**Kick-off: self-propelled vacuum lifter robot for glass installation**

A tool-rental firm wants a machine that picks up window and shop-front panes, drives them to the opening and sets them in place. Its customers hire by the day, leave the machine in the rain, bump it over kerbs and seldom read instructions.

What it has to do:

- Carry 600 kg close in, and 350 kg with the pane's centre 5 m above the floor.
- Pick panes from a flat stack or a rack, and hold them upright all the way up.
- Turn a pane through a full circle in its own plane, swing it at least 70° to either side, and shift it sideways by at least 100 mm with the wheels standing still.
- Pass a site opening 1.0 m wide.
- Weigh no more than 2,100 kg, for the firm's trailers.
- Drive at 4 km/h or more when empty.
- Work indoors without exhaust or a trailing cable, and recharge overnight from any 110 to 240 V socket.
- Keep a reserve of 1.25 against tipping.
- Meet EN 13155 for vacuum lifters. Neither a power cut nor one vacuum leak may drop the pane.
- Stand a person leaning on the driving controls with 500 N.
- Let the hirer's workshop renew wearing parts with hand tools.

We plan 150 machines a year. This is a middle-priced product: the firm compares purchase prices, but it also counts days off hire.

We have our own machine shop, sheet-metal and plate work, welding, assembly and a paint line. Outside suppliers cover castings, forgings, mouldings, extrusions, heat treatment, plating, hydraulics and electronics.

## Design

## What the pane asks for

The pane weighs 600 × 9.81 = 5,890 N. Three cases govern: boom level and closed with 600 kg, everything out and high with 350 kg, and the pane swung fully aside.

## Reaching 5 m from a short machine

| Choice | Taken | Rejected | Why it loses |
|---|---|---|---|
| Reach | Four-section telescopic boom | One-piece boom | The tilt axis must get 3,932 mm from the pivot. In one piece it would stand 2.4 m ahead of the front axle when level; closed, this one stands 0.44 m ahead |
| Last 600 mm | Hand-set, cross pin | Third powered stage | Another cylinder and hose pair, for reach that only lighter panes may use |
| Side support | Folding legs | Wider track | At full swing and shift the cup centre is 530 mm off the middle; wheels that wide miss the 1.0 m opening |
| Turning the pane | Worm slewing drive | Cylinder | A cylinder can't turn a full circle, and the worm also holds the load |
| Energy | Two 12 V, 150 Ah batteries | Mains supply | The cable trails |

The powered stages give 700 mm each. At 75°, with all three out, the cup centre reaches 1,160 + 3,932 sin 75° + 70 cos 75° + 180 = 5,156 mm.

## Keeping four wheels down

The pivot lies 1,495 mm behind the front axle. With the boom closed and level, the cup faces are 2,747 mm ahead of the pivot, so the pane tips the machine with 5.89 × 1.252 = 7.4 kN m. Ballast of 520 kg, centred 1.72 m behind that axle, answers with 8.8 kN m before the chassis counts. It is fourteen side plates of 18.6 kg, each with a hand slot, and five rear slabs of 52 kg.

350 kg level at full reach would tip it, so a limiter reads boom length, angle, lift pressures and the switches on legs and side plates. The rear slabs, half the ballast, have no switch yet and need one. My estimated chart, level: 600 kg closed, 220 kg with both powered stages out, 125 kg with all three.

## Boom sections and what slides between them

The tubes step from 133 × 197 to 76 × 102 mm, all with 6.35 mm walls. The smallest is worst off with 600 kg: 5,890 N × 1,170 mm / 52,900 mm³ = 130 MPa, or roughly 165 MPa with the head's weight. The hand stage's lock holes lie at mid-height, where bending stress is least.

Each mouth has a steel roller below, on needle bearings, and acetal plugs at the sides and top. Acetal buttons guide the tails. Shims set 0.4 mm of play whatever the tubes measure. Full-hard stainless strips take the rollers under the two powered sections.

## Force on each axis

Own weights are estimates.

| Axis | Needs | Has |
|---|---|---|
| Lift, two 63/40 cylinders | 16 kN m from the pane, about 10 from boom and head | 112 kN × 0.42 m = 47 kN m level; 43 at -10°, 32 at 75° |
| Powered stages, 50/30 | About 10 kN at 75° | 20 kN rated |
| Tilt, 80/40 | 5.89 × 0.835 = 4.9 kN m, plus about 1 | 6.8 kN m rated |
| Swing | 5.89 × 0.472 = 2.8 kN m, head down and swung aside, plus about 0.3 | 190 N m × 47 × 0.36 = 3.2 kN m |
| Rotation | 2.9 kN m for a pane gripped 0.5 m off centre | 3.2 kN m |
| Side shift, 50/25 | About 7 kN of bar friction | 22 kN rated |
| Steering, 32/20 | About 650 N m | 8.8 kN × 0.092 m = 810 N m |
| Travel | 0.5 kN rolling, loaded | 2 × 250 N m / 0.22 m = 2.3 kN |

Swing has the least in hand: 3.2 kN m against 3.1. The 0.36 is a guess, so neither slewing drive's torque is shown until measured; if it falls short, larger motors are needed. The slewing drives' own races are rated 14 kN m in tilting, so they need no separate bearing; a pin steadies the top of the swing block. Counterbalance valves hold lift, stages and tilt. Closed-centre valves hold shift and steering, and a spring-applied brake holds the front wheels.

## Holding glass

Eight 290 mm cups of 150 kg make 1,200 kg. They sit in two groups of four, each on four sprung stems with 20 mm of float. Two circuits, each feeding two cups of either group, have their own pump, check valve and tank, and latching valves keep their state without power. I estimate that one circuit holds 4 × 175 = 700 kg upright. At a factor of two that makes 350 kg with nothing in hand; pulls on wet glass must confirm it, or the limit drops; heavier panes, and any pane over people or on a building site, are also slung from eyes in the stem plates.

Both circuits hold 8 × 175 = 1,400 kg, and 600 kg needs 1,200; six cups would hold only 1,050. A hirer may forget the sling, so the limiter must raise a pane too heavy for one circuit no further than just clear of its stack or rack until radio switches at the eyes find the sling hooked in; no wire can follow the endless turn. These switches have yet to be worked out: a shackle can lie anywhere in an eye of 60 × 24 mm, one left hanging there mustn't pass for a sling, and the signal has to get past glass and steel.

## Plate and tube for 150 machines a year

Casting or forging tools would have few pieces to pay them back, so the frame is cut and welded.

| Pieces | Material | Process | What it asks of the shape |
|---|---|---|---|
| Chassis, collars, yoke | S355 | Laser, weld | Flat profiles in a few thicknesses; shared pin holes aligned on a mandrel |
| Boom, legs, posts, cup beam | S355 tube | Saw, drill | Square or mitred ends |
| Covers, hose guard | DC01, 1.9 mm | Laser, bend | Open bends |
| Ballast | S235 | Laser or plasma | Plain plates |
| Most pins, stems, two mouth rollers | Hardened shaft steel | Turn | Stock diameters |
| Bushes | Phosphor bronze | Turn | Flanged, except at the tilt linkage's knee |
| Plugs, buttons | Acetal | Turn | Plain round heads |
| Cup carriers | Aluminium 6061-T6 | Laser | Flat |

Cylinders, slewing drives, transaxle, power pack, valves, wheels, cups and vacuum sets are bought. The logic board is ours. If all 2,470 kg came evenly onto the front axle, each front wheel would bear 1,235 kg against its rated 1,400. With the pane fully aside, one could bear 600 × 530 / 640 = 497 kg more, 1,732 in all: what rear wheels and legs take off must be worked out, or stronger wheels fitted.

## Lines that follow 2 m of travel

Five lines to the head run through an energy chain of 75 mm bend radius inside a guard. A spring reel feeds the second stage's cylinder. Elsewhere, lines cross hinges near their axes or in slack bows. Vacuum reaches the turning frame through a two-passage rotary union.

## Building and servicing

Weld and paint the chassis, then fit axles, power units and tiller. Ballast goes on before any boom weight. Nest the boom from the front, pin it to the mast, then add the head, hoses and test weights.

Plugs come out from behind bolted covers. A battery slides out once the leg is spread and its strap, side panel and sill are off. Most greased joints have nipples.

## Against the brief

The model below still lacks the sling switches and one for the rear slabs, and they hold up its release.

| Target | Verdict |
|---|---|
| 600 kg close in; 350 kg at 5 m | Height met, 5.16 m; loads to be proved with test weights. 350 kg at full extension only from 45° up |
| Flat stack, rack, upright | Met for racks and upright panes: tilt is 30° up and 90° down. Met for flat stacks up to 415 mm high, where the cup faces lie with the boom level and the head right down; a pane wider than about 0.6 m then needs a stage partly out to clear the hood |
| Full turn, 70° swing, 100 mm shift | Ranges met: endless, 80° each way, 130 mm; the slewing drives' torque has still to be measured. With the head right down, hose loops can brush the nose past about 70° unless the frame is turned first; this stays open until the loops are rerouted or the swing is stopped there |
| 1.0 m opening | Met with the cup frame upright: 944 mm with the clamp posts fitted, 889 mm with them lifted out. The clamps have 210 mm spindles in 35 mm sleeves; 90 mm more on each would make 944 + 2 × 90 = 1,124 mm. Their feet screw out to 944 + 2 × 50 = 1,044 mm, and whether that reaches far enough has to be tried. The cup frame is 1,840 mm tall and must be unpinned for a low door |
| 2,100 kg | Specified at 1,691 kg; my tally of pieces is nearer 1,870. Both pass; weigh the first machine |
| 4 km/h | Met: 360°/s × 0.22 m = 5.0 km/h |
| Rain, kerbs | Rain: not shown; pendant, tiller head, valve bank, instrument panel and outside switches need a sealing class and a spray test. Kerbs: missed, as the folded leg wheels hang only 116 − 12 − 50 = 54 mm up, the leg hinges about as low and the post sockets at 75 mm; all must be raised |
| No exhaust or cable; overnight charge | First part met, but whether 24 V × 150 Ah = 3.6 kWh lasts a working day has to be worked out. 150 Ah / 20 A = 7.5 h plus the slow finish: to be tested |
| 1.25 against tipping | To be tested; needs legs spread and all ballast on. With a leg folded the boom must stay closed and below 30° |
| EN 13155, no dropped pane | Missed above 350 kg until the sling switches are worked out; not shown below. Both circuits cover 1,400 / 2 = 700 kg upright, but one just 350 kg; above that it relies on the sling, and if that is forgotten a 600 kg pane has 700 / 600 = 1.17 after a leak, not 2. To be tested |
| 500 N on controls | 93 MPa at the tiller's mounting plate; the rest to be tested |
| Wear parts by hand tools | Met for plugs; missed for tail buttons, which need the section drawn out. Spanners free it, but a hoist has to bear it; written steps for that go to the hirer's workshop with the machine. The firm hasn't yet said whether a hoist will do; if not, the buttons must come out from outside. Pulling pressed bushes by hand has still to be tried |
| Middle price | Not costed |

design.py (build123d, millimetres) builds the pieces and their assembly, and ends with product, the parts list, where each made piece names the folder of its shop programs. Part 1 of 7:

FILE: design.py
"""Self-propelled glazing robot: 600 kg on eight vacuum cups, four-section boom, 5 m lift.

Sizes are given in the machine's own frame (X forward, Y to its left, Z up, origin under the front axle);
those of the boom and the head in frames that ride with them. Flat pieces lie on XY, turned ones stand on Z.
"""
import math
from contextlib import contextmanager

from build123d import *


# ---- stock
SKIN, T3, T5, T6, T10, T13, T19, T25, T38 = 1.9, 3.04, 4.76, 6.35, 9.53, 12.7, 19.05, 25.4, 38.1
PIN_XS, PIN_S, PIN_M, PIN_L = 22.225, 25.4, 31.75, 38.1  # hardened and chromed shaft
CUT_PLAY, RUN_PLAY, PRESS_FIT, END_PLAY = 0.3, 0.1, 0.09, 0.5
EDGE_BREAK = 0.3  # on the cut edges of covers and plates that a hand meets, before they are painted
# Weldments, louvre lips, the top cover and the hose guard have their edges dressed to the same size by hand.
BUSH_PLAY = 0.15  # half of it is lost when the bush is pressed in
PIN_TAP, PIN_TAP_DEPTH, PIN_DRILL_DEPTH = 10, 20, 24
CAP_S, CAP_L, CAP_T = 40, 50, 6
BUSH_FLANGE, PIN_FLANGE = 3, 8
BUSHES = {PIN_S: (32, 40, 25), PIN_M: (40, 49, 30), PIN_L: (46, 56, 40)}  # seat, flange, length
BOSS_S, BOSS_M, BOSS_BAR, BOSS_L = 44.45, 50.8, 57.15, 63.5
KEEPERS, KEEPER_FLAT = {PIN_S: 48, PIN_M: 54, PIN_L: 64}, 3  # a flat on one end of a pin lies in a welded keeper, so that the pin turns only in its bushes
NIPPLE, NIPPLE_DEPTH = 6, 8  # grease nipples, DIN 71412
DOWEL, SPRING_PIN = (10, 24), (8, 50)
DOWEL_SLOT = 11  # the second dowel of a pair lies in a slot of its own width, which takes up 0.5 each way in their spacing
CLEAR = {3: 3.4, 4: 4.5, 5: 5.5, 6: 6.6, 8: 9, 10: 11, 12: 13.5, 16: 17.5, 20: 22}
PITCH = {3: 0.5, 4: 0.7, 5: 0.8, 6: 1, 8: 1.25, 10: 1.5, 12: 1.75, 16: 2, 20: 2.5}
HEXAGON = {5: (8, 3.5, 4.7), 6: (10, 4, 5.2), 8: (13, 5.3, 6.8), 10: (16, 6.4, 8.4), 12: (18, 7.5, 10.8), 16: (24, 10, 14.8), 20: (30, 12.5, 18)}  # flats, head, nut
SOCKET_HEAD = {3: (5.5, 2.5), 4: (7, 3), 5: (8.5, 4), 6: (10, 5), 8: (13, 6), 10: (16, 8), 12: (18, 10)}  # head, key
BUTTON_HEAD = {5: (9.5, 2.75, 3), 6: (10.5, 3.3, 4), 8: (14, 4.4, 5), 10: (17.5, 5.5, 6)}  # head, height, key
WASHERS = {10: (10.5, 20, 2), 16: (17, 30, 3), 20: (21, 37, 3)}
SIDES = (-1, 1)  # right, left

LIFT, LIFT_LOW, LIFT_HIGH = 60, -10, 75
STAGE_STROKE, OUT_1, OUT_2 = 700, 665, 435
HAND_STROKE = 600
SHIFT, SHIFT_STROKE = -25, 130
TILT_UP, TILT_DOWN = 30, 90
SWING, SWING_RANGE = -2, 80
STEER_RANGE = 32
LEG_SPREAD = 95

# ---- wheels and axles
FRONT_R, FRONT_W, HALF_WIDTH, FRONT_RIM_R = 220, 160, 400, 140
REAR_R, REAR_W, REAR_OUT, REAR_RIM_R, REAR_X = 195, 120, 340, 115, -1475
WHEEL_PCD, WHEEL_BOLTS, WHEEL_PILOT, RIM_DISC = 112, 5, 76, 6
FRONT_FACE, REAR_FACE = 316, 302  # where the rims bear on the hubs
AXLE_SHIM, AXLE_FLANGE = SKIN, (144, 116)  # the shims are picked to fill the gap between rail and flange, 0 to 4
AXLE_D, AXLE_FLANGE_T, AXLE_BOLTS = 70, 12, [(x, z) for x in (-55, 55) for z in (-42, 42)]
MOTOR_AT = (-150, 60)  # from the front axle
KINGPIN_Y, KNUCKLE_D, KNUCKLE_Z, KNUCKLE_TOP, KING_BOSS = 185, 50.8, 150, 232, 100
STUB_SPIGOT, STUB_COLLAR, STUB_D, STUB_THREAD = 16, 40, 30, 20
HUB_Y, HUB_LENGTH, HUB_SEAT, HUB_FLANGE_D, HUB_FLANGE_T = 232, 88, 62, 138, 14
HUB_SHOULDERS, CUP_FIT, CONE_FIT = (26, 62), 0.06, 0.02  # the cones are a light press, which the nut can still draw up
TRACK_ARM, RAM_ARM, STEER_ANCHOR = (130, 22), (0, 113), (-1830, -70)  # arms: forward and inward from the kingpin, true to Ackermann within half a degree
ANCHOR_KNEE, ANCHOR_TOE = 255, 365  # the lower edge of the gusset that braces the anchor
STEER_CLOSED, STEER_STROKE, STEER_EYE_W = 295.5, 120, 24  # the piston's two ends are the steering's stops
STEER_PORTS = (40, 190)

# ---- chassis
FLOOR_Z, FLOOR_FRONT, FLOOR_REAR = 105, -255, -1205
FLOOR_TOP = FLOOR_Z + T6
RAIL_IN, RAIL_FRONT, RAIL_LOW, RAIL_HIGH, RAIL_END = 160, 283.65, 380, 680, -1775
RAIL_OUT = RAIL_IN + T13
RAIL_WINDOWS = [(-1090, -530, 430, 630), (-1090, -895, 215, 370), (-825, -630, 215, 370), (-420, -305, 165, 325), (-250, -100, 165, 325), (100, 245, 180, 330)]
RAIL_WAYS, RAIL_WAY_D, EARTH_AT = [(-520, 330), (-1162, 420)], 70, (-860, 388)
MAST_WAY, MAST_WAY_AT, MAST_GUSSET_Z = (68, 190, 25), (112, 565), 785
LIFT_WAY_Z = 785  # the lift cylinders' hoses and leads come through the mast wall here
DECK_WAYS = {"Wide deck liner": (-1557, (46, 274, 15)), "Narrow deck liner": (-1722, (46, 120, 15))}  # hoses and cables come up here
FRAME_IN, FRAME_TOP = 346.4, 677
FRAME_OUT = FRAME_IN + T6
SILL_X, SILL_TOP, SILL_SCREWS = (-1135, -625), 225, [(-1120, 208), (-660, 208)]  # comes out with the side panel, so that the battery slides out
BULKHEAD_X, REAR_LEAN = -450, 9.5
DECK_Z = 415
DECK_TOP = DECK_Z + T10
UPPER_DECK_FRONT = -1520
MAST_WALL_X, MAST_WALL_TOP, MAST_OUT = -1300, 860, 63
PIVOT = (-1495, 1160)
FOOT = (-1230, 805)  # the lift cylinders' lower pins
FOOT_LUG_IN = 67.3
NOSE_X, NOSE_LOW, BUMPER_TOP = 290, 130, 275
NOSE_BOLTS = [(y, 262) for y in (-270, -135, 0, 135, 270)]
TOW_Y, TOW_AT = 226, (22, 208)
POST_X, POST_Y, SOCKET_LOW, SOCKET_TOP = -290, 367, 81, 378
SLEEVE = (63.5, 88.9, T5)  # takes the posts and the cup beam
POST, POST_KNEE, POST_LEAN, POST_REACH = (50.8, 76.2, 3.4), 887, 39, 400
WEB_X = POST_X + 10
LOOP, LOOP_LENGTH, LOOP_Z = (31.75, 88.9, 3), 44, 142  # a lashing loop on each socket
CRUSH_TUBE, CRUSH_HOLE = (20.637, 4.76), 21  # outside and wall; lets a bolt through a post or the cup beam come tight
POST_BOLT_Z, SPINDLE_AT, SPINDLE_SLEEVE, SPINDLE_D, SPINDLE_NUT = 345, 345, 35, 31.75, 25

# ---- covers
HOOD_TOP_HALF, HOOD_HALF, HOOD_DROP, ARCH_R, HOOD_LOW = 147, 305, 52, 245, 385
HOOD_LINE = [(288.8, 470), (110, 560), (-180, 655), (-443, 720)]
HOOD_STEP, SCOOP_TIP, SCOOP_DEPTH = HOOD_LINE[2], 60, 45  # behind the step the hood is wider, and ahead of it its shoulders are sunk
FLANK_HALF, FLANK_DROP = 326, 34  # passes inside the posts
HOOD_SCREW, FLANK_SCREWS = (262, 340), [(-245, 430), (-245, 570), (-415, 500)]
COVER_TOP, COVER_EAVE, COVER_LOW, COVER_REAR, COVER_NOTCH = 720, 682, 656, -1298, (-1160, 176)
COVER_SCREWS = [(x, 667) for x in (-485, -675, -865, -1055, -1245)]
PANEL_LOW, PANEL_TOP = 198, 655
PANEL_SCREWS = [(-1207, 240), (-1225, 355), (-1247, 485), (-1268, 615), (-470, 350), (-470, 520), (-470, 625)]
DOOR = (-1050, -492, 217, 490)
DOOR_GAP, HINGE_Z, HINGE_D, HINGE_LENGTH, DOOR_OPEN = 2, (255, 452), 10, 50, 165.5
LOCKS, LOCK_D = [(-527, 250), (-527, 457)], 19
LOUVRE, LOUVRE_GRID, LOUVRE_PITCH, LOUVRE_CENTRE = (76, 14, 6), (4, 7), (102, 31), (-775, 356)  # length, width, height
INSTRUMENTS_AT, INSTRUMENTS, INSTRUMENT_SCREWS = (-853, 598), (185, 84), [(x, z) for x in (-82, 82) for z in (-30, 30)]
STOP_AT, BUTTON_HOLE = (-1015, 585), 22.3
ISOLATOR_AT, INLET_AT, PANEL_EARTH = (-700, 590), (-850, 590), (-920, 560)

# ---- counterweight
WEIGHT_X, WEIGHT_HEIGHT, WEIGHTS_A_SIDE, WEIGHT_BOLTS = (-1772, -1382), 250, 7, [(-1700, 570), (-1510, 570)]
WEIGHT_BOSS, WEIGHT_STUD = 28, 250  # the side weights hang on studs, and go on and off one at a time
WEIGHT_SWITCH_Z, SWITCH_BRACKET, WALL_WAY = 520, (28, 35, 8), (326, 415)  # a switch sees the outermost weight of each side; its bracket's width, drop and set-back
SLAB_HALF, SLABS, SLAB_BOLTS = 350, 5, [(-100, 550), (100, 550)]

# ---- stabilisers, in the frame of their hinge: X along the leg
LEG_AT, LEG_DROOP, LEG, LEG_TAIL, LEG_LENGTH = (-520, 388, 116), 4, (50.8, 57.15, T6), 22, 734  # folded, a leg ends ahead of what the rear tyre sweeps
LEG_LOCK_R, LEG_LOCK_D, LEG_LUG_IN, LEG_LUG_OUT = 58, 12, 38, 26
LEG_EYE_R, LEG_DOUBLER = 33, 110  # the plates above and below the tube, which take the pin
LEG_LOCK_GRIP, LEG_LOCK_PULL = 105, 120
LEG_WHEEL_D, LEG_WHEEL_W, LEG_AXLE_Z, LEG_FORK_GAP, LEG_FORK_W, LEG_FORK_TOP = 100, 32, -12, 33.5, 70, 45
LEG_LUG_HIGH = LEG[1] / 2 + T10 + END_PLAY
LEG_LUG_LOW = -LEG_LUG_HIGH - T13
KEEPER_X, KEEPER_TOP, KEEPER_HOLE, LEG_STOP = -1200, 221, (382, 175), (24, 37)
LEG_WEB_Y, LEG_WEB_X, LEG_WEB_LOW, LEG_RIB_X = 346.5, (-603, -448), 62, -590
LEG_GUSSET_X = (-570, -480)
LEG_SWITCH, FRAME_WAY, LEAD_WAY_D = (46, 0), (-467, 128), 14  # a switch in each stop sees its leg spread

# ---- boom, closed: X along its axis from the pivot, Z from the axis
AXIS_OVER_PIVOT, WALL = 115, T6
OUTER, MIDDLE, INNER, HAND = (133.35, 196.85), (114.3, 165.1), (95.25, 133.35), (76.2, 101.6)
SIDE_STEP, TOP_STEP = (OUTER[0] - MIDDLE[0]) / 2, (OUTER[1] - MIDDLE[1]) / 2
MOUTH = {OUTER: 1345, MIDDLE: 1500, INNER: 1615}
COLLAR_BACK = {OUTER: 1190, MIDDLE: 1350, INNER: 1505}
COLLAR_REACH = 70  # beyond its tube
TUBE_SPAN = {OUTER: (70, MOUTH[OUTER] - COLLAR_REACH), MIDDLE: (110, MOUTH[MIDDLE] - COLLAR_REACH), INNER: (200, MOUTH[INNER] - COLLAR_REACH), HAND: (560, MOUTH[INNER])}
PAD_PLAY, PLUG_D, PLUG_BACK, PLUG_SPREAD = 0.4, 38, 40, 24
BUTTON_D, BUTTON_STEM, BUTTON_STEM_L, BUTTON_AT, BUTTON_IN = 30, 12, 5, 25, 22
COVER_W, COVER_SCREW_SPREAD, SHORT_COVER, LONG_COVER = 108, 42, (-24, 24), (-90, -33, 24)
PLUG_SHIM, BUTTON_SHIM = SKIN, 0.76  # picked at assembly from 0.3 up to twice this, to give the play whatever the tubes measure, and again as the pads wear
ROLLER_D, ROLLER_BACK, ROLLER_RIM = 50.8, 38, 32
STRIP_T, STRIP_LAP, STRIP_SCREW_IN = SKIN, 38, 10  # hard strips under the powered sections take the rollers, and reach so far past their travel
NEEDLE_BEARING = (31.75, 25.4)  # seat and length of a drawn cup 1616, which asks for a bore of 31.737 to 31.763; the needles run on the hardened pins
NEEDLE_FIT, NEEDLE_PLAY = 0.05, 0.04  # the cup comes so much larger than its seat, and has this play on the pin once it is pressed in
TRACK_ROLLER, TRACK_PIN_LENGTH, TRACK_PIN_FIT, TRACK_BACK = (12, 32, 15), 75, 0.03, 20  # bore, outside, width; at the hand tube's tail
LIFT_PIN, LIFT_Y, LIFT_EYE_W, LIFT_BASE_W = (1060, -194), 120, 40, 79
LIFT_CLOSED, LIFT_STROKE, LIFT_WASHER = 768, 595, 68
STAGE_Y, STAGE_Z, STAGE_EAR_X, STAGE_LUG_X, STAGE_EYE_W = -28, 205, 400, 1395, 30
STAGE_FLANGE, STAGE_SCREWS = (80, 118, 12), [(y, z) for y in (-27, 27) for z in (-46, 46)]
PORT_BLOCK, PORT_BLOCK_TAP, ROD_PORT_Y = 40, 22, 16  # on the rod of the second stage's cylinder
FLOAT_SLEEVE, FLOAT_HOLE = 15.875, 20  # that rod floats 2 each way in the middle section's tail, so that the wear buttons carry the boom and its gland doesn't
REEL_AT, REEL_D, REEL_CORE, REEL_HALF, REEL_AXLE, REEL_SWIVEL, REEL_PCD = (-40, 17), 156, 120, 35, 40, 50, 70  # winds that cylinder's two hoses, between the heel plates
HAND_LOCK_X, HAND_LOCK_D, HAND_STEP = 1526, 16, 300
GUARD_X, GUARD_Y, GUARD_IN, GUARD_POSTS, GUARD_EAR = (38, 1345), (92, 195), OUTER[1] / 2 + T13, [(450, 34), (950, 34)], 60
CHAIN, CHAIN_ROOM, CHAIN_PITCH, CHAIN_R, CHAIN_LINKS = (54, 35), (38, 25), 46, 75, 29  # the energy chain, for all 2000 of the boom's travel
CHAIN_ENDS, CHAIN_BRACKET = (1210, 160), (46, 8)  # its fixed and its moving pivot; length and thickness of an end bracket
CHAIN_Z = CHAIN[1] / 2 + END_PLAY - GUARD_IN + CHAIN_R  # the centre of its bend
CARRIER, CARRIER_Y, CARRIER_SPAN, CARRIER_BOLTS, CARRIER_HOLE_PITCH = (67, 50, T3), 135, (150, 1590), (1530, 1572), 70
CARRIER_TOP = CHAIN_Z + CHAIN_R + CHAIN[1] / 2 + END_PLAY + CHAIN_BRACKET[1] + CARRIER[2]
CARRIER_AT, CARRIER_WAY, CARRIER_GUIDE_X = (CARRIER_Y, CARRIER_TOP - CARRIER[1] / 2), (73, 56, 4), 1496  # its lined guide on the middle collar
VALVE_SHELF_Z, VALVE_SHELF_OUT, HAND_SWITCH, SWITCH_GAP = -88, 185, (1526, 105), 2  # the switch tells that the hand stage is home
WIRE_AT, WIRE_HOLE = (-97, 24), 4  # the length sensor's draw wire runs to the hand section
SENSOR_X, SENSOR, DUCT_X, DUCT_Z, DUCT = 545, (250, 130, 45), (700, 1070), 45, (60, 34)

# ---- nose, from the middle between the two guide bars
BARS_X, BAR_SPREAD, HEAD_HALF, SLIDER_HALF, SLIDER_IN, SHIFT_LOBE = 1665, 115, 150, 65, 45, 40
SHIFT_BACK, SHIFT_HEIGHT = 42, 160
NOSE_IN = 65.3
TILT_AT, ROCKER_AT, TRUNNION_AT, KNEE_AT, LINK_AT = (267, -45), (120, 76), (40, 370), (245, 360), (380, 105)
TILT_CLOSED, TILT_STROKE, TILT_EYE_W = 96, 360, 42
CROSS_BOSS_BORE = 33.8
TRUNNION_HEAD, TRUNNION_PCD, TRUNNION_SOCKET = 56, 42, 20
ROCKER_IN = TILT_EYE_W / 2 + END_PLAY
LINK_IN = ROCKER_IN + T13 + END_PLAY
LINK_HALF = LINK_IN + T13

# ---- yoke, from the tilt axis
YOKE_BACK, YOKE_LOW, YOKE_TOP, YOKE_FRONT, YOKE_WIDE, SWING_X = 148, -223, 350, 225, 165, 343
SLEW_H, SLEW_R, SLEW_BASE_PCD, SLEW_RING_PCD, SLEW_BORE, WORM_AT, WORM_R, WORM_HALF, SLEW_RATIO = 100, 130, 120, 200, 70, 133, 43, 135, 47
SLEW_BASE_ANGLES, SLEW_RING_ANGLES = [22.5 + 45 * k for k in range(8)], (-30, 0, 30, 150, 180, 210)
MOTOR_SCREWS, MOTOR_LENGTH = [(a, b) for a in (-33, 33) for b in (-33, 33)], 150
HEAD_VALVE_Y, HEAD_VALVE_SCREWS = 42, (-80, 80)
YOKE_VALVE_SCREWS = [(SWING_X + x, HEAD_VALVE_Y) for x in HEAD_VALVE_SCREWS]
NOSE_VALVES = (1445, 152)  # they ride with the hand section, coils inward, and pass inside the left post's clamp
HOUSING_DOWELS, RING_DOWELS = (0, 180), (15, 195)  # on the bolt circles of a slewing drive
INCLINOMETER, HEAD_LEVEL_X, CHASSIS_LEVEL_AT = (50, 40, 22), 180, (-50, 0)

# ---- swing block, from the swing axis
BLOCK_HALF, BLOCK_DEPTH, BLOCK_TOP = 130, 52, 325
BLOCK_FOOT = YOKE_LOW + T13 + SLEW_H
FOOT_TOOLING = [(0, -60), (0, 60)]  # inside the block; hold its foot down on the mill
SWING_PIN_HEAD, SWING_PIN_PCD, GREASE_WAY, GREASE_WAY_Z = 74, 54, 4, -28
SWING_STOP_R, SWING_STOP_HALF = (85, 128), (90 - SWING_RANGE) / 2  # wedges on the block's lid meet one under the yoke's roof
SWING_SWITCH = (SWING_X, -106)  # sees the right wedge while the swing is within 5 degrees of the middle
ROTOR_Z, COUPLING_X, COUPLING_SPREAD, COUPLING_IN, COUPLING_BASE, COUPLING_HALF = 180, 90, 55, 70, 150, 96

# ---- cup frame, from the face of the rotating ring: X along the beam, Z toward the pane
BEAM, BEAM_LENGTH, SADDLE_HALF, SADDLE_BOLTS = (76.2, 50.8, T5), 1600, 190, (-165, -110, -45, 45, 110, 165)
BEAM_Z = T13 + BEAM[1] / 2
PAD_X, PAD_SLEEVE, PAD_HOLE_PITCH, RISER, RISER_HALF = 620, 110, 60, (76.2, 25.4, 3), 70
STEM_PLATE_Z = BEAM_Z + SLEEVE[0] / 2 + RISER[1]
STEMS, CARRIER_Z = [(x, y) for x in (-140, 140) for y in (-95, 95)], 170
STEM_D, STEM_GUIDE, STEM_BUSH, SEAT_WASHER = 19.05, (31.75, 65), (22.2, 19), (10.5, 30, 2.5)  # guide and bush: outside and length
CUPS, CUP_D, CUP_H, CUP_PCD = [(155, 155), (-155, 155), (-155, -155), (155, -155)], 290, 30, 64
SPRING_D, SPRING_WIRE, SPRING_FREE, SPRING_COILS = 30, 4, 72, 6.5
SPRING_FITTED = CARRIER_Z - SEAT_WASHER[2] - STEM_PLATE_Z - T10
GUIDE_FOOT = STEM_PLATE_Z + T10 - STEM_GUIDE[1]
PANE, PAD_TRAVEL = (2700, 1200, 12), 20
SLING_EYE, SLING_EYE_X = (60, 24), 128  # in each stem plate, for the shackles of the sling round the pane
HOSE_CLAMP, HOSE_CLAMP_X, HOSE_CLAMP_SPREAD = (20, 36, 14), 440, 10  # keeps the vacuum hoses on the beam as far out as the two motors sweep

# ---- what the covers hide
BATTERY, BATTERY_X, BATTERY_Y, STRAP_FOOT = (485, 170, 240), -870, 260.3, 22
STRAP_PLAY, STRAP_RISE, STRAP_PAD = 2.8, 7, (360, 30, 10)  # a case is 2 over or under its size; the pad is squeezed to the rise
PACKING, PACKING_Z = (120, 30, 4), 165  # sponge strips take up the play on its four sides
PACK_X, PACK_FEET = -800, [(x, y) for x in (-45, 45) for y in (-118, 118)]
TRAY_AT, TRAY, TRAY_SCREWS = (-810, 530), (620, 250), [(x, z) for x in (-295, 295) for z in (-105, 105)]
BOARD, BOARD_AT, BOARD_HOLES = (200, 120, 1.6), (-110, 0), [(x, y) for x in (-94, 0, 94) for y in (-54, 54)]
BUS_SOCKETS, SOCKET_ROW = {"valve bank": -82, "head valves": -67, "handle": -52, "traction": -37, "inclinometer": -22}, 48
SOCKETS = {**{name: (x, SOCKET_ROW) for name, x in {**BUS_SOCKETS, "travel speed": -10, "pendant": 14, "tiller switch": 32, "instruments": 52, "limiter": 76}.items()},
           **{name: (x, -SOCKET_ROW) for name, x in {"alarm": -78, "right vacuum": -42, "left vacuum": 22, "coils": 70}.items()}, "supply": (88, 0), "stability": (-54, 9)}
SUPPLY_PEGS = [(-6.17, -3.175), (6.17, -3.175)]  # Molex Mega-Fit 76829-0002
BOX_X, BOX_Y, BOX_DEPTH, BOX_BRIM, BOX_WAY = (-285, 105), (-92, 70), 80, 22, (-10, 42)  # the box over the board and its grommets
CONTACTOR_AT, FUSE_AT, CONTROLLER_AT, CHARGER_AT = (205, 45), (205, -60), (-150, 15), (135, 15)
CONTACTOR, FUSE, CONTROLLER, CHARGER = (70, 60, 85), (90, 36, 34), (180, 150, 62), (220, 150, 80)
FOOT_EAR, FOOT_T = 9, 4  # the screwed feet of bought units
GROMMETS, GROMMET_D = [(70, -60), (-250, -60)], 44
SHELF_X, SHELF_HALF = (-440, 40), 225
PUMP, PUMP_AT, TANK, TANK_AT, VACUUM_VALVE, VACUUM_VALVE_AT = (150, 80, 100), (-340, 165), (270, 100, 104), (-285, 56), (110, 40, 40), (-50, 120)
BANK, BANK_X, BANK_SECTIONS = (80, 250, 60), -1627, 5
HANDLE_X, HANDLE_HALF, HANDLE_TOP = RAIL_END, 80, 850
GAUGES, SIGNALS, GAUGE_STEM, GAUGE_REACH = [(-42, 815), (42, 815)], [(-56, 755), (56, 755)], 13.16, 21  # the stem is a G1/4
PENDANT_AT, PENDANT_MAGNET = (-1365, 760), (50, 8)  # tips off with a hand's force

# ---- tiller, stowed to the left; swung out, its belly switch stands 255 behind the counterweight's bolts
TILLER_X, TILLER_Z, TILLER_HUB, TILLER_REACH, TILLER_SWING = -1840, 700, 60, 200, 90
TILLER_LOCK_R, TILLER_LOCK_ANGLE, TILLER_LOCK_GRIP, TILLER_LOCK_PULL = 45, 225, 85, 100
TILLER_QUADRANT_Z, TILLER_NOSE, TILLER_SWITCH_Y = 720, (18, 48), -26
HANDLE_Z, HANDLE_LENGTH, HANDLE_WIDTH, HANDLE_SCREWS = 950, 190, 280, [(y, z) for y in (-20, 20) for z in (-16, 16)]
HEAD_PLATE, HEAD_STOP_Z = (80, -85, 92), 66  # width, lower and upper edge
SWITCH_D, SWITCH_PITCH, SWITCH_LENGTH, SWITCH_NUT = 12, 1, 32, 6  # inductive switches, M12 x 1


# ---- bought units, to their makers' sizes
SHOULDER_SCREWS = {16: (12, 18, 24, 11, 8)}  # ISO 7379: thread, its length, head, height, key
RIM_LIP, TREAD, HALF_SHAFT = 9, 8, (35, 16)
LUG_T, LUG_REACH, SENSOR_LENGTH, G14_PITCH = 2, 24, 52, 1.337
SENSOR_PORTS, SENSOR_PORT_Z = [(54, -12), (54, 12)], 130  # G1/4 in a lift cylinder's valve, on the load's side of it: piston side, rod side
LIFT_BASE_EYE, LIFT_ROD_EYE, TILT_EYE, TRUNNION_BLOCK = 60, 64, 60, 102
RAM_WALL, RAM_END, RAM_GLAND, PISTON, VALVE_H, STUD = 5, 12, 22, 25, 32, 45
STAGE_VALVE, STAGE_PORTS, STAGE_PIPE, STAGE_LOOP = (48, 125), (620, 665), (12, 40), (285, 570)  # along the first stage's barrel
TILT_VALVE, TILT_VALVE_OUT, TILT_PIPE = (-170, -100), 46, (33, 40)
SLEW_RACE, SLEW_TAP, WORM_D, WORM_Z, MOTOR_SHAFT = 81, 26, 40, 48, 25
MOTOR_KEY, WORM_KEYWAY, WORM_SOCKET = 7.96, 8.1, 47  # DIN 6885 key 8 h9 in a sliding keyway 8 D10, at their loosest; the socket ends 2 beyond the shaft
MOTOR_COLLAR, MOTOR_COLLAR_Z = (40, 12), 15  # the shaft's thrust bearing inside the motor
WORM_COVER, WORM_COVER_PCD, SLEW_PAD, SLEW_PAD_ANGLE = (80, 4), 62, (70, 36, 2), 85  # the worm's end cover, and the pad for the type plate
SECTION_Y = [(k - (BANK_SECTIONS - 1) / 2) * 44 for k in range(BANK_SECTIONS)]
HEAD_VALVE_H, SPINDLE_LENGTH = 65, 210
UNION_D, UNION_LENGTH, UNION_PILOT, UNION_SPINDLE, UNION_FLATS, UNION_PLAY, TEE_REACH, TEE_HALF = 60, 62, 46, 40, 36, 0.6, 46, 24
UNION_COLLAR, UNION_COLLAR_Z = (50, 9), 4  # the spindle's bearing, which also holds it endwise
UNION_INLET_X = COUPLING_BASE - 33
MANIFOLD_H = CARRIER_Z - STEM_PLATE_Z - T10 - PAD_TRAVEL
TERMINALS = [(-205, 52), (205, 52)]
BEARING_BORE = 30  # bore
BEARING_OD = 62  # outside diameter
BEARING_T = 17.25  # width in all, back to back
BEARING_B = 16  # width of the inner ring
BEARING_CW = 14  # width of the outer ring
BEARING_RI = 1  # inner ring: corner radius at the back, smallest
BEARING_RO = 1.0  # outer ring: corner radius at the back, smallest
BEARING_ROLLER = 7.5  # roller diameter, middle
BEARING_N = 16  # rollers
BEARING_ANGLE = 13.856  # outer raceway from the axis
BEARING_LEAN = 11.927  # roller axis from the shaft's axis
BEARING_APEX = -100.123  # height where the cones meet
BEARING_S = 111.295  # from there to the roller's middle
SEAL_D = 40  # shaft diameter
SEAL_OD = 62  # outer diameter, of the housing's bore
SEAL_W = 7  # width
SEAL_DUST = 0  # dust lips: 0 for type A, 1 for type AS
STANDOFF_M = 3  # both threads, major diameter
STANDOFF_PITCH = 0.5  # thread pitch
STANDOFF_L = 10  # length of the hexagon, the height that it gives
STANDOFF_STUD = 6  # stud length
STANDOFF_AF = 5.5  # width across flats
STANDOFF_DEPTH = 6  # female thread depth
AXLE_SCREW_D = 12  # shoulder diameter, h8
AXLE_SCREW_L = 40  # shoulder length, +0.25 / 0
AXLE_SCREW_M = 10  # thread, major diameter
AXLE_SCREW_PITCH = 1.5  # thread pitch
AXLE_SCREW_B = 16  # thread length below the shoulder, neck included
AXLE_SCREW_NECK = 7.91  # neck diameter between thread and shoulder
AXLE_SCREW_NECKW = 3  # neck length, without thread
AXLE_SCREW_RELIEF = 2  # grinding relief under the head, where the shoulder doesn't guide
AXLE_SCREW_HEAD = 18  # head diameter
AXLE_SCREW_K = 8  # head height
AXLE_SCREW_HEX = 6  # hexagon socket, across flats
AXLE_SCREW_SOCKET = 4.9  # socket depth

# ================================================================ sketching and turning
BOTTOM = (Align.CENTER, Align.CENTER, Align.MIN)


def polar(radius, angle, centre=(0, 0)):
    return centre[0] + radius * math.cos(math.radians(angle)), centre[1] + radius * math.sin(math.radians(angle))


def circle_of(diameter, angles, centre=(0, 0)):
    return [polar(diameter / 2, a, centre) for a in angles]


def moved(points, to):
    return [(x + to[0], y + to[1]) for x, y in points]


def outline(corners, radius=0, mode=Mode.ADD):
    """Draws an outline anticlockwise through corners (x, y), rounded by radius, and round circles (x, y, r); a negative r is a bay."""
    spots = [(Vector(c[0], c[1]), c[2] if len(c) > 2 else 0) for c in corners]
    runs = []
    for (a, ra), (b, rb) in zip(spots, spots[1:] + spots[:1]):
        out = (b - a).normalized().rotate(Axis.Z, -math.degrees(math.acos((ra - rb) / (b - a).length)))
        runs.append((a + out * ra, b + out * rb))
    edges = []
    for (start, end), (following, _) in zip(runs, runs[1:] + runs[:1]):
        edges.append(Edge.make_line(start, end))
        if (following - end).length > 1e-6:
            edges.append(Edge.make_tangent_arc(end, (end - start).normalized(), following))
    face = Face(Wire(edges))
    sharp = [v for v in face.vertices() if any(r == 0 and (Vector(v) - p).length < 1e-6 for p, r in spots)]
    face = face.fillet_2d(radius, sharp) if radius and sharp else face
    add(face if face.normal_at().Z > 0 else -face, mode=mode)


def mirrored(half):
    """The corners of an outline that is symmetric about x = 0, from those of its right half, bottom to top."""
    return [*half, *[(-c[0], *c[1:]) for c in reversed(half) if c[0]]]


def holes(diameter, spots):
    with Locations(*[tuple(spot) for spot in spots]):
        Circle(diameter / 2, mode=Mode.SUBTRACT)


def dowel_seats(diameter, angles, centre=(0, 0)):
    """A round hole for the first of two opposite dowels, and for the second a slot that points at it."""
    first, second = circle_of(diameter, angles, centre)
    holes(DOWEL[0], [first])
    with Locations(second):
        SlotOverall(DOWEL_SLOT, DOWEL[0], rotation=angles[0], mode=Mode.SUBTRACT)


def window(x0, x1, y0, y1, radius, mode=Mode.SUBTRACT):
    with Locations(((x0 + x1) / 2, (y0 + y1) / 2)):
        RectangleRounded(abs(x1 - x0), abs(y1 - y0), radius, mode=mode)


def blank(x0, x1, y0, y1, radius=1):
    window(x0, x1, y0, y1, radius, Mode.ADD)


def box_section(width, height, wall):
    RectangleRounded(width, height, 2 * wall)
    RectangleRounded(width - 2 * wall, height - 2 * wall, wall, mode=Mode.SUBTRACT)


def bent_section(points, thickness, radius):
    """The section of a bent sheet: its inner face runs through the points, turning right at each bend."""
    with BuildLine(mode=Mode.PRIVATE) as line:
        FilletPolyline(*points, radius=radius)
    spots = [Vector(*p) for p in points]
    lefts = [(b - a).normalized().rotate(Axis.Z, 90) for a, b in zip(spots, spots[1:])]
    mitres = [lefts[0], *[(p + q) / (1 + p.dot(q)) for p, q in zip(lefts, lefts[1:])], lefts[-1]]
    outer = [p + m * thickness for p, m in zip(spots, mitres)]
    with BuildLine(mode=Mode.PRIVATE) as skin:
        FilletPolyline(*outer, radius=radius + thickness)
    face = Face(Wire([*line.edges(), *skin.edges(), Edge.make_line(spots[0], outer[0]), Edge.make_line(spots[-1], outer[-1])]))
    add(face if face.normal_at().Z > 0 else -face)


def bore(diameter, point, way, length, mode=Mode.SUBTRACT):
    """A plain hole from a point along a direction."""
    with Locations(Plane(point, z_dir=way)):
        Cylinder(diameter / 2, length, align=BOTTOM, mode=mode)


def rod(diameter, point, way, length):
    bore(diameter, point, way, length, Mode.ADD)


def block(x0, x1, y0, y1, z0, z1, mode=Mode.ADD):
    with Locations(((x0 + x1) / 2, (y0 + y1) / 2, (z0 + z1) / 2)):
        Box(abs(x1 - x0), abs(y1 - y0), abs(z1 - z0), mode=mode)


def turned(profile):
    """A piece turned about Z from its half section, (radius, z)."""
    with BuildPart() as piece:
        with BuildSketch(Plane.XZ):
            outline(profile)
        revolve(axis=Axis.Z)
    return piece.part


def sleeve(inside, outside, length, edge=0.5):
    """A ring, boss or plug with all its edges chamfered."""
    with BuildPart() as piece:
        Cylinder(outside / 2, length, align=BOTTOM)
        if inside:
            Cylinder(inside / 2, length, align=BOTTOM, mode=Mode.SUBTRACT)
        if edge:
            chamfer(piece.edges().filter_by(GeomType.CIRCLE), edge)
    return piece.part


def tapped_end(z, way, d=PIN_TAP, thread=PIN_TAP_DEPTH, depth=PIN_DRILL_DEPTH):
    """The half section of a pin's tapped end at z, from its mouth to the drill's point."""
    core = (d - PITCH[d]) / 2
    return [(d / 2, z), (d / 2, z + way * thread), (core, z + way * thread), (core, z + way * depth), (0, z + way * (depth + 0.6 * core))]


def pin(diameter, length):
    r = diameter / 2
    return turned([(r - 1, 0), (r, 1), (r, length - 1), (r - 1, length), *tapped_end(length, -1), *reversed(tapped_end(0, 1))])


def keyed_pin(diameter, length):
    """It reaches on through its keeper, with a flat toward +Y."""
    with BuildPart() as keyed:
        add(pin(diameter, length + T6))
        block(-diameter, diameter, diameter / 2 - KEEPER_FLAT, diameter, length - END_PLAY, length + T6, Mode.SUBTRACT)
    return keyed.part


def keeper(pin_d):
    with BuildSketch() as hole:
        Circle((pin_d + CUT_PLAY) / 2)
        split(bisect_by=Plane.ZX.offset((pin_d + CUT_PLAY) / 2 - KEEPER_FLAT), keep=Keep.BOTTOM)
    with BuildPart() as ring:
        with BuildSketch():
            Circle(KEEPERS[pin_d] / 2)
            add(hole.sketch, mode=Mode.SUBTRACT)
        extrude(amount=T6)
    return ring.part


def flat_ring(inside, outside, thickness):
    with BuildPart() as ring:
        with BuildSketch():
            Circle(outside / 2)
            if inside:
                holes(inside, [(0, 0)])
        extrude(amount=thickness)
    return ring.part


def bush(pin_d):
    """A flanged bronze bush; the flange lies on z = 0."""
    seat, flange, length = BUSHES[pin_d]
    inner, outer = (pin_d + BUSH_PLAY) / 2, (seat + PRESS_FIT) / 2
    return turned([(inner + 0.5, -length), (outer - 0.5, -length), (outer, 1.5 - length), (outer, 0), (flange / 2, 0), (flange / 2, BUSH_FLANGE), (inner + 0.5, BUSH_FLANGE), (inner, BUSH_FLANGE - 0.5), (inner, 0.5 - length)])


def boss(pin_d, outside, length):
    return sleeve(BUSHES[pin_d][0], outside, length, 0.8)


def greased(part):
    """A boss with a grease nipple's hole toward +Y, into the room between its bushes."""
    size = part.bounding_box().size
    with BuildPart() as drilled:
        add(part)
        bore(NIPPLE, (0, 0, size.Z / 2), (0, 1, 0), size.Y)
    return drilled.part


def cap(diameter):
    return turned([(CLEAR[PIN_TAP] / 2, 0), (diameter / 2, 0), (diameter / 2, CAP_T - 2), (diameter / 2 - 2, CAP_T), (CLEAR[PIN_TAP] / 2, CAP_T)])


def rear_x(z):
    """Where the leaning rear wall's inner face lies at a height."""
    return FLOOR_REAR - (z - FLOOR_TOP) * math.tan(math.radians(REAR_LEAN))


def ears_of(unit, at=(0, 0)):
    """The four screws of a bought unit that stands on feet."""
    return moved([(a * (unit[0] / 2 + FOOT_EAR), b * (unit[1] / 2 - FOOT_EAR)) for a in SIDES for b in SIDES], at)


# ================================================================ chassis
STRAP_SCREWS = [(BATTERY_X + a * (BATTERY[0] / 2 + STRAP_FOOT), s * BATTERY_Y) for s in SIDES for a in SIDES]
SOCKET_IN = POST_Y - SLEEVE[1] / 2
SLEEVE_PLAY = (SLEEVE[0] - POST[0]) / 2 - SLEEVE[2]


def make_floor():
    waist = POST_X - SLEEVE[0] / 2 - 3
    half = [(FLOOR_REAR, FRAME_IN), (BULKHEAD_X, FRAME_IN), (BULKHEAD_X, FRAME_OUT), (waist, FRAME_OUT), (waist, SOCKET_IN), (FLOOR_FRONT, SOCKET_IN)]
    with BuildPart() as floor:
        with BuildSketch():
            outline([*[(x, -y) for x, y in half], *reversed(half)])
            holes(6, STRAP_SCREWS)
            holes(CLEAR[8], moved(PACK_FEET, (PACK_X, 0)))
            holes(20, [(-350, 0), (-1170, 0)])  # drains
        extrude(amount=T6)
    return floor.part


def make_rail():
    step, notch = BULKHEAD_X - 1, AXLE_D / 2 + 1
    with BuildPart() as rail:
        with BuildSketch():
            outline([(FLOOR_REAR, FLOOR_TOP), (-notch, FLOOR_TOP), (0, FRONT_R, -notch), (notch, NOSE_LOW), (RAIL_FRONT, NOSE_LOW), (RAIL_FRONT, RAIL_LOW), (step, RAIL_LOW), (step, RAIL_HIGH - 15),
                     (-1170, RAIL_HIGH), (*FOOT, 45), (-1270, 880), (-1450, 800), (-1450, RAIL_HIGH), (RAIL_END, RAIL_HIGH), (RAIL_END, DECK_Z), (rear_x(DECK_Z), DECK_Z)])
            for opening in RAIL_WINDOWS:
                window(*opening, 30)
            holes(PIN_M + CUT_PLAY, [FOOT])
            holes(RAIL_WAY_D, RAIL_WAYS)
            holes(12, moved(AXLE_BOLTS, (0, FRONT_R)))
            holes(CLEAR[20], WEIGHT_BOLTS)
            holes(6, moved(TRAY_SCREWS, TRAY_AT) + [EARTH_AT])
        extrude(amount=T13)
    return rail.part


def make_bulkhead():
    slot = (RAIL_IN - 0.2, RAIL_OUT + 0.2)
    with BuildPart() as bulkhead:
        with BuildSketch():
            outline(mirrored([(slot[0], FLOOR_TOP), (slot[0], RAIL_LOW), (slot[1], RAIL_LOW), (slot[1], FLOOR_TOP), (FRAME_OUT, FLOOR_TOP), (FRAME_OUT, FRAME_TOP), (HOOD_TOP_HALF, COVER_TOP - 3)]))
            window(-130, 130, 160, 340, 30)
            window(-130, 130, 420, 620, 30)
        extrude(amount=T5)
    return bulkhead.part


def make_rear_wall():
    """In its own leaning plane, from the floor's top."""
    along = lambda z: (z - FLOOR_TOP) / math.cos(math.radians(REAR_LEAN))
    with BuildPart() as wall:
        with BuildSketch():
            outline(mirrored([(FRAME_OUT, 0), (FRAME_OUT, along(FRAME_TOP)), (RAIL_OUT + 0.2, along(FRAME_TOP + 33)), (RAIL_OUT + 0.2, along(DECK_Z))]), 1)
            holes(50, [(-60, 230), (60, 230)])  # hose ways
            holes(LEAD_WAY_D, mirrored([WALL_WAY]))
        extrude(amount=T5)
    return wall.part


WEIGHT_SWITCH_X, WEIGHT_SWITCH_Y = WEIGHT_X[1] + SWITCH_BRACKET[2] + T5, RAIL_OUT + (WEIGHTS_A_SIDE - 0.5) * T25


def make_switch_bracket():
    """Stands square on the rear wall"""
    (width, drop, _), lean = SWITCH_BRACKET, math.radians(REAR_LEAN)
    root = (rear_x(WEIGHT_SWITCH_Z - drop) - T5 / math.cos(lean), WEIGHT_SWITCH_Z - drop)
    with BuildPart() as bracket:
        with BuildSketch(Plane.XZ):
            bent_section([root, (WEIGHT_SWITCH_X, root[1] - (root[0] - WEIGHT_SWITCH_X) * math.tan(lean)), (WEIGHT_SWITCH_X, WEIGHT_SWITCH_Z + width / 2)], T5, 6)
        extrude(amount=width / 2, both=True)
        bore(SWITCH_D + CUT_PLAY, (WEIGHT_SWITCH_X, 0, WEIGHT_SWITCH_Z), (-1, 0, 0), T5)
    return bracket.part


def make_side_frame():
    step, skirt = LEG_WEB_X[0] - 2, FLOOR_Z - 8
    with BuildPart() as frame:
        with BuildSketch():
            outline([(FLOOR_REAR, FLOOR_TOP), (FLOOR_REAR, skirt), (step, skirt), (step, FLOOR_Z), (BULKHEAD_X, FLOOR_Z), (BULKHEAD_X, FRAME_TOP), (rear_x(FRAME_TOP), FRAME_TOP)])
            outline([(-1170, SILL_TOP), (DOOR[1] - 10, SILL_TOP), (DOOR[1] - 10, 657), (-1242, 657)], 15, Mode.SUBTRACT)
            window(*SILL_X, FLOOR_TOP, SILL_TOP + 10, 1)
            window(LEG_AT[0] - 80, LEG_AT[0] + 38, 144, 159, 3)  # the leg's quadrant swings through here
            holes(6, COVER_SCREWS + PANEL_SCREWS)
            holes(LEAD_WAY_D, [FRAME_WAY])
        extrude(amount=T6)
    return frame.part


def make_sill():
    with BuildPart() as sill:
        with BuildSketch():
            blank(SILL_X[0] + 1, SILL_X[1] - 1, FLOOR_TOP + END_PLAY, SILL_TOP, 2)
            holes(6, SILL_SCREWS)
        extrude(amount=T5)
    return sill.part


def make_deck():
    with BuildPart() as deck:
        with BuildSketch():
            blank(RAIL_END - SLABS * T38 + 15, rear_x(DECK_Z) + 8, -RAIL_IN, RAIL_IN)
            window(-1690, -1610, -125, 125, 25)
        extrude(amount=T10)
    return deck.part


def make_mast_wall():
    with BuildPart() as wall:
        with BuildSketch():
            outline(mirrored([(RAIL_IN, DECK_TOP), (RAIL_IN, MAST_WALL_TOP - 20), (MAST_OUT, MAST_WALL_TOP + 30)]))
            with Locations(*[(s * MAST_WAY_AT[0], MAST_WAY_AT[1]) for s in SIDES]):
                RectangleRounded(*MAST_WAY, mode=Mode.SUBTRACT)
            holes(RAIL_WAY_D, [(0, LIFT_WAY_Z)])
        extrude(amount=T13)
    return wall.part


def make_mast_cheek():
    front = MAST_WALL_X - T13
    with BuildPart() as cheek:
        with BuildSketch():
            outline([(-1560, DECK_TOP), (front, DECK_TOP), (front, MAST_WALL_TOP + 20), (*PIVOT, 52), (-1505, 960), (-1505, 660)])
            holes(BOSS_L + CUT_PLAY, [PIVOT])
            holes(90, [(-1415, 560), (-1410, 715)])
        extrude(amount=T19)
    return cheek.part


def make_mast_gusset():
    """Takes the boom's pull from a cheek to its rail"""
    with BuildPart() as gusset:
        with BuildSketch():
            blank(-1448, MAST_WALL_X - T13, MAST_OUT, RAIL_IN)
        extrude(amount=T10)
    return gusset.part


def make_mast_boss():
    return greased(boss(PIN_L, BOSS_L, 2 * MAST_OUT))


def make_foot_lug():
    with BuildPart() as lug:
        with BuildSketch():
            outline([(MAST_WALL_X, COVER_TOP - 10), (*FOOT, 42), (MAST_WALL_X, MAST_WALL_TOP)])
            holes(PIN_M + CUT_PLAY, [FOOT])
        extrude(amount=T13)
    return lug.part


def make_weight_boss():
    return sleeve(20, PIN_L, WEIGHT_BOSS, 0)


def make_tail_plate():
    with BuildPart() as plate:
        with BuildSketch():
            blank(-RAIL_IN, RAIL_IN, DECK_TOP, RAIL_HIGH)
            holes(20, SLAB_BOLTS)
            holes(90, [(0, 550)])
        extrude(amount=T25)
    return plate.part


BANK_SCREWS = [(BANK_X + x, y) for x in (-25, 25) for y in (-BANK[1] / 2 - FOOT_EAR, BANK[1] / 2 + FOOT_EAR)]


def make_upper_deck():
    with BuildPart() as deck:
        with BuildSketch():
            blank(RAIL_END, UPPER_DECK_FRONT, -RAIL_OUT + 5, RAIL_OUT - 5, 5)
            holes(CLEAR[8], BANK_SCREWS)
            for x, way in DECK_WAYS.values():
                with Locations((x, 0)):
                    RectangleRounded(*way, mode=Mode.SUBTRACT)
        extrude(amount=T6)
    return deck.part


TILLER_SWITCH = (TILLER_SWITCH_Y, TILLER_QUADRANT_Z + T6 / 2)
TILLER_LOCK_AT, TILLER_ROOT, TILLER_TOP = polar(TILLER_LOCK_R, TILLER_LOCK_ANGLE), HANDLE_X - TILLER_X, TILLER_Z + T10 + TILLER_HUB + 2 * END_PLAY


def make_handle_plate():
    with BuildPart() as plate:
        with BuildSketch():
            outline(mirrored([(HANDLE_HALF, RAIL_HIGH + T6), (HANDLE_HALF - 12, HANDLE_TOP - 12, 12)]))
            holes(SWITCH_D, [TILLER_SWITCH])
            holes(BUTTON_HOLE, SIGNALS)
            holes(14, GAUGES)
        extrude(amount=T10)
    return plate.part


def make_tiller_lug():
    with BuildPart() as lug:
        with BuildSketch():
            outline([(TILLER_ROOT, -36), (TILLER_ROOT, 36), (0, 0, 23), (*TILLER_LOCK_AT, 16)])
            holes(PIN_XS + CUT_PLAY, [(0, 0)])
            holes(LEG_LOCK_D + CUT_PLAY, [TILLER_LOCK_AT])
        extrude(amount=T10)
    return lug.part


def make_tiller_hub():
    return sleeve(PIN_XS + RUN_PLAY, PIN_L, TILLER_HUB)


def make_tiller_quadrant():
    """One nose meets the handle plate when the tiller is stowed; the other when it is out, and covers the switch that allows driving."""
    out, (near, far) = polar(TILLER_LOCK_R, TILLER_LOCK_ANGLE - TILLER_SWING), TILLER_NOSE
    with BuildPart() as quadrant:
        with BuildSketch():
            outline([(TILLER_ROOT, near), (TILLER_ROOT, far), (*out, 16), (-far, -TILLER_ROOT), (-near, -TILLER_ROOT)], 1)
            holes(PIN_L + CUT_PLAY, [(0, 0)])
            holes(LEG_LOCK_D + CUT_PLAY, [TILLER_LOCK_AT, out])
        extrude(amount=T6)
    return quadrant.part


def make_tiller_arm():
    hub, low, high = PIN_L / 2, TILLER_QUADRANT_Z + T6, TILLER_TOP - 2
    with BuildPart() as arm:
        with BuildSketch():
            outline([(hub, low), (75, low), (TILLER_REACH, HANDLE_Z + HEAD_PLATE[1]), (TILLER_REACH, HANDLE_Z - 28), (40, high), (hub, high)], 1)
        extrude(amount=T13)
    return arm.part


def make_tiller_head():
    width, low, high = HEAD_PLATE
    with BuildPart() as head:
        with BuildSketch():
            blank(-width / 2, width / 2, low, high, 12)
            holes(CLEAR[6], HANDLE_SCREWS)
            holes(18, [(0, 0)])
            holes(BUTTON_HOLE, [(0, HEAD_STOP_Z)])
        extrude(amount=T6)
    return head.part


def make_tiller_pin():
    return pin(PIN_XS, TILLER_TOP + T10 - TILLER_Z)

def make_front_member():
    with BuildPart() as member:
        with BuildSketch(Plane.XY.offset(NOSE_LOW)):
            bent_section([(NOSE_X - 52, HOOD_HALF - T6), (RAIL_FRONT, HOOD_HALF - T6), (RAIL_FRONT, T6 - HOOD_HALF), (NOSE_X - 52, T6 - HOOD_HALF)], T6, 11)
        extrude(amount=RAIL_LOW - 5 - NOSE_LOW)
        for y, z in NOSE_BOLTS:
            bore(CLEAR[10], (RAIL_FRONT, y, z), (1, 0, 0), T6)
        bore(6, (HOOD_SCREW[0], -HOOD_HALF, HOOD_SCREW[1]), (0, 1, 0), 2 * HOOD_HALF)
    return member.part


def make_hood_cheek():
    back, socket, front = BULKHEAD_X + T5, POST_X - SLEEVE[0] / 2 - 2, FLANK_SCREWS[0][0] + 15
    with BuildPart() as cheek:
        with BuildSketch():
            outline([(back, FLOOR_TOP), (socket, FLOOR_TOP), (socket, SOCKET_TOP), (front, SOCKET_TOP), (front, 590), (back, 640)], 1)
            holes(6, FLANK_SCREWS)
        extrude(amount=T6)
    return cheek.part


def make_socket_web():
    with BuildPart() as web:
        with BuildSketch():
            blank(RAIL_OUT, SOCKET_IN, FLOOR_TOP, SOCKET_TOP)
        extrude(amount=T6)
    return web.part


def make_post_socket():
    with BuildPart() as socket:
        with BuildSketch():
            box_section(*SLEEVE)
        extrude(amount=SOCKET_TOP - SOCKET_LOW)
        bore(CLEAR[10], (0, 0, POST_BOLT_Z - SOCKET_LOW), (1, 0, 0), SLEEVE[0])
        bore(18, (0, 0, POST_BOLT_Z - SOCKET_LOW), (-1, 0, 0), SLEEVE[0])  # the screw's head bears on the post
    return socket.part


def make_socket_foot():
    with BuildPart() as foot:
        with BuildSketch():
            RectangleRounded(SLEEVE[0], SLEEVE[1], 2 * SLEEVE[2])
            holes(12, [(0, 0)])  # drain
        extrude(amount=T6)
    return foot.part


def make_lashing_loop():
    with BuildPart() as loop:
        with BuildSketch(Plane.YZ):
            box_section(*LOOP)
        extrude(amount=LOOP_LENGTH / 2, both=True)
    return loop.part


def make_vacuum_shelf():
    with BuildPart() as shelf:
        with BuildSketch():
            blank(*SHELF_X, -SHELF_HALF, SHELF_HALF, 15)
            for s in SIDES:
                for unit, (x, y) in ((PUMP, PUMP_AT), (TANK, TANK_AT), (VACUUM_VALVE, VACUUM_VALVE_AT)):
                    holes(6, ears_of(unit, (x, s * y)))
            holes(6, ears_of(INCLINOMETER, CHASSIS_LEVEL_AT))
        extrude(amount=T6)
    return shelf.part


def make_leg_lug():
    with BuildPart() as lug:
        with BuildSketch():
            outline([(-LEG_LOCK_R - 35, -LEG_LUG_IN), (65, -LEG_LUG_IN), (40, LEG_LUG_OUT - 1, 13), (-LEG_LOCK_R - 10, LEG_LUG_OUT - 15, 15)])
            holes(PIN_XS + CUT_PLAY, [(0, 0)])
            holes(LEG_LOCK_D + CUT_PLAY, [(-LEG_LOCK_R, 0)])
        extrude(amount=T13)
    return lug.part


def make_leg_web():
    with BuildPart() as web:
        with BuildSketch():
            blank(*LEG_WEB_X, LEG_WEB_LOW, FLOOR_Z)
        extrude(amount=T10)
    return web.part


def make_leg_gusset():
    """Ties the lower lug of a stabiliser back to the floor"""
    web = LEG_WEB_Y - T10
    with BuildPart() as gusset:
        with BuildSketch():
            outline([(RAIL_IN, FLOOR_Z - 10), (web - 30, LEG_WEB_LOW), (web, LEG_WEB_LOW), (web, FLOOR_Z), (RAIL_IN, FLOOR_Z)], 1)
        extrude(amount=T10)
    return gusset.part


def make_leg_rib():
    """Backs the upper lug of a stabiliser"""
    with BuildPart() as rib:
        with BuildSketch():
            blank(RAIL_OUT, FRAME_IN, FLOOR_TOP, 175)
        extrude(amount=T6)
    return rib.part


def make_leg_stop():
    with BuildPart() as stop:
        with BuildSketch():
            blank(*LEG_STOP, -LEG_LUG_HIGH, LEG_LUG_HIGH)
            outline([(LEG_STOP[0], -32), (*LEG_SWITCH, 13), (LEG_STOP[0], 32)])
            holes(SWITCH_D, [LEG_SWITCH])
        extrude(amount=T6)
    return stop.part


def make_leg_keeper():
    folded = LEG_AT[1] - LEG[0] / 2 - 1.3
    with BuildPart() as keeper:
        with BuildSketch():
            outline([(FRAME_OUT, FLOOR_Z), (folded, FLOOR_Z), (folded, 152), (HALF_WIDTH, 152), (HALF_WIDTH, KEEPER_TOP), (FRAME_OUT + 6, KEEPER_TOP), (FRAME_OUT + 6, PANEL_LOW - 3), (FRAME_OUT, PANEL_LOW - 3)], 1)
            holes(14, [KEEPER_HOLE])
        extrude(amount=T10)
    return keeper.part


def make_axle_plate():
    half, low = KINGPIN_Y - BOSS_L / 2, KNUCKLE_TOP + BUSH_FLANGE + 6
    with BuildPart() as plate:
        with BuildSketch():
            blank(-half, half, low, DECK_Z)
            window(-90, 90, low + 55, DECK_Z - 50, 25)
        extrude(amount=T25)
    return plate.part


def make_axle_shim():
    """Slides up round the axle's tube"""
    with BuildPart() as shim:
        with BuildSketch():
            RectangleRounded(*AXLE_FLANGE, 4)
            with Locations((0, AXLE_D / 2)):
                SlotCenterToCenter(AXLE_D, AXLE_D + 4, rotation=90, mode=Mode.SUBTRACT)
            holes(CLEAR[12], AXLE_BOLTS)
        extrude(amount=AXLE_SHIM)
    return shim.part


def make_kingpin_boss():
    return greased(boss(PIN_L, BOSS_L, KING_BOSS))


STEER_PLANE = KNUCKLE_Z  # the steering cylinder's eyes lie on this height


def make_anchor_post():
    """Runs forward under the deck as a gusset, to the axle plate"""
    x, axle = STEER_ANCHOR[0], REAR_X - T25 / 2
    with BuildPart() as post:
        with BuildSketch():
            outline([(x - 80, STEER_PLANE), (x - 35, STEER_PLANE), (x - 15, ANCHOR_KNEE - 20, -20), (axle, ANCHOR_TOE), (axle, DECK_Z), (x - 118, DECK_Z)], 1)
        extrude(amount=T19)
    return post.part


def make_anchor_tab():
    with BuildPart() as tab:
        with BuildSketch():
            outline([(-90, -22), (0, 0, 22), (-90, 22)], 3)
            holes(12, [(0, 0)])
        extrude(amount=T19)
    return tab.part


# ================================================================ steering and hubs
KINGPIN_TOP = KNUCKLE_TOP + KING_BOSS + 2 * BUSH_FLANGE + 0.3


def make_kingpin():
    body, journal, shoulder, top = KNUCKLE_D / 2, PIN_L / 2, KNUCKLE_TOP - KNUCKLE_Z, KINGPIN_TOP - KNUCKLE_Z
    return turned([(0, 0), (body - 1, 0), (body, 1), (body, shoulder), (journal, shoulder), (journal, top - 1), (journal - 1, top), *tapped_end(top, -1)])


def make_knuckle():
    with BuildPart() as knuckle:
        add(make_kingpin())
        bore(STUB_SPIGOT, (0, -KNUCKLE_D, REAR_R - KNUCKLE_Z), (0, 1, 0), 2 * KNUCKLE_D)
    return knuckle.part


CONE_BACKS = (HUB_Y + HUB_SHOULDERS[0] - BEARING_T, HUB_Y + HUB_SHOULDERS[1] + BEARING_T)
STUB_END = CONE_BACKS[1] + 29
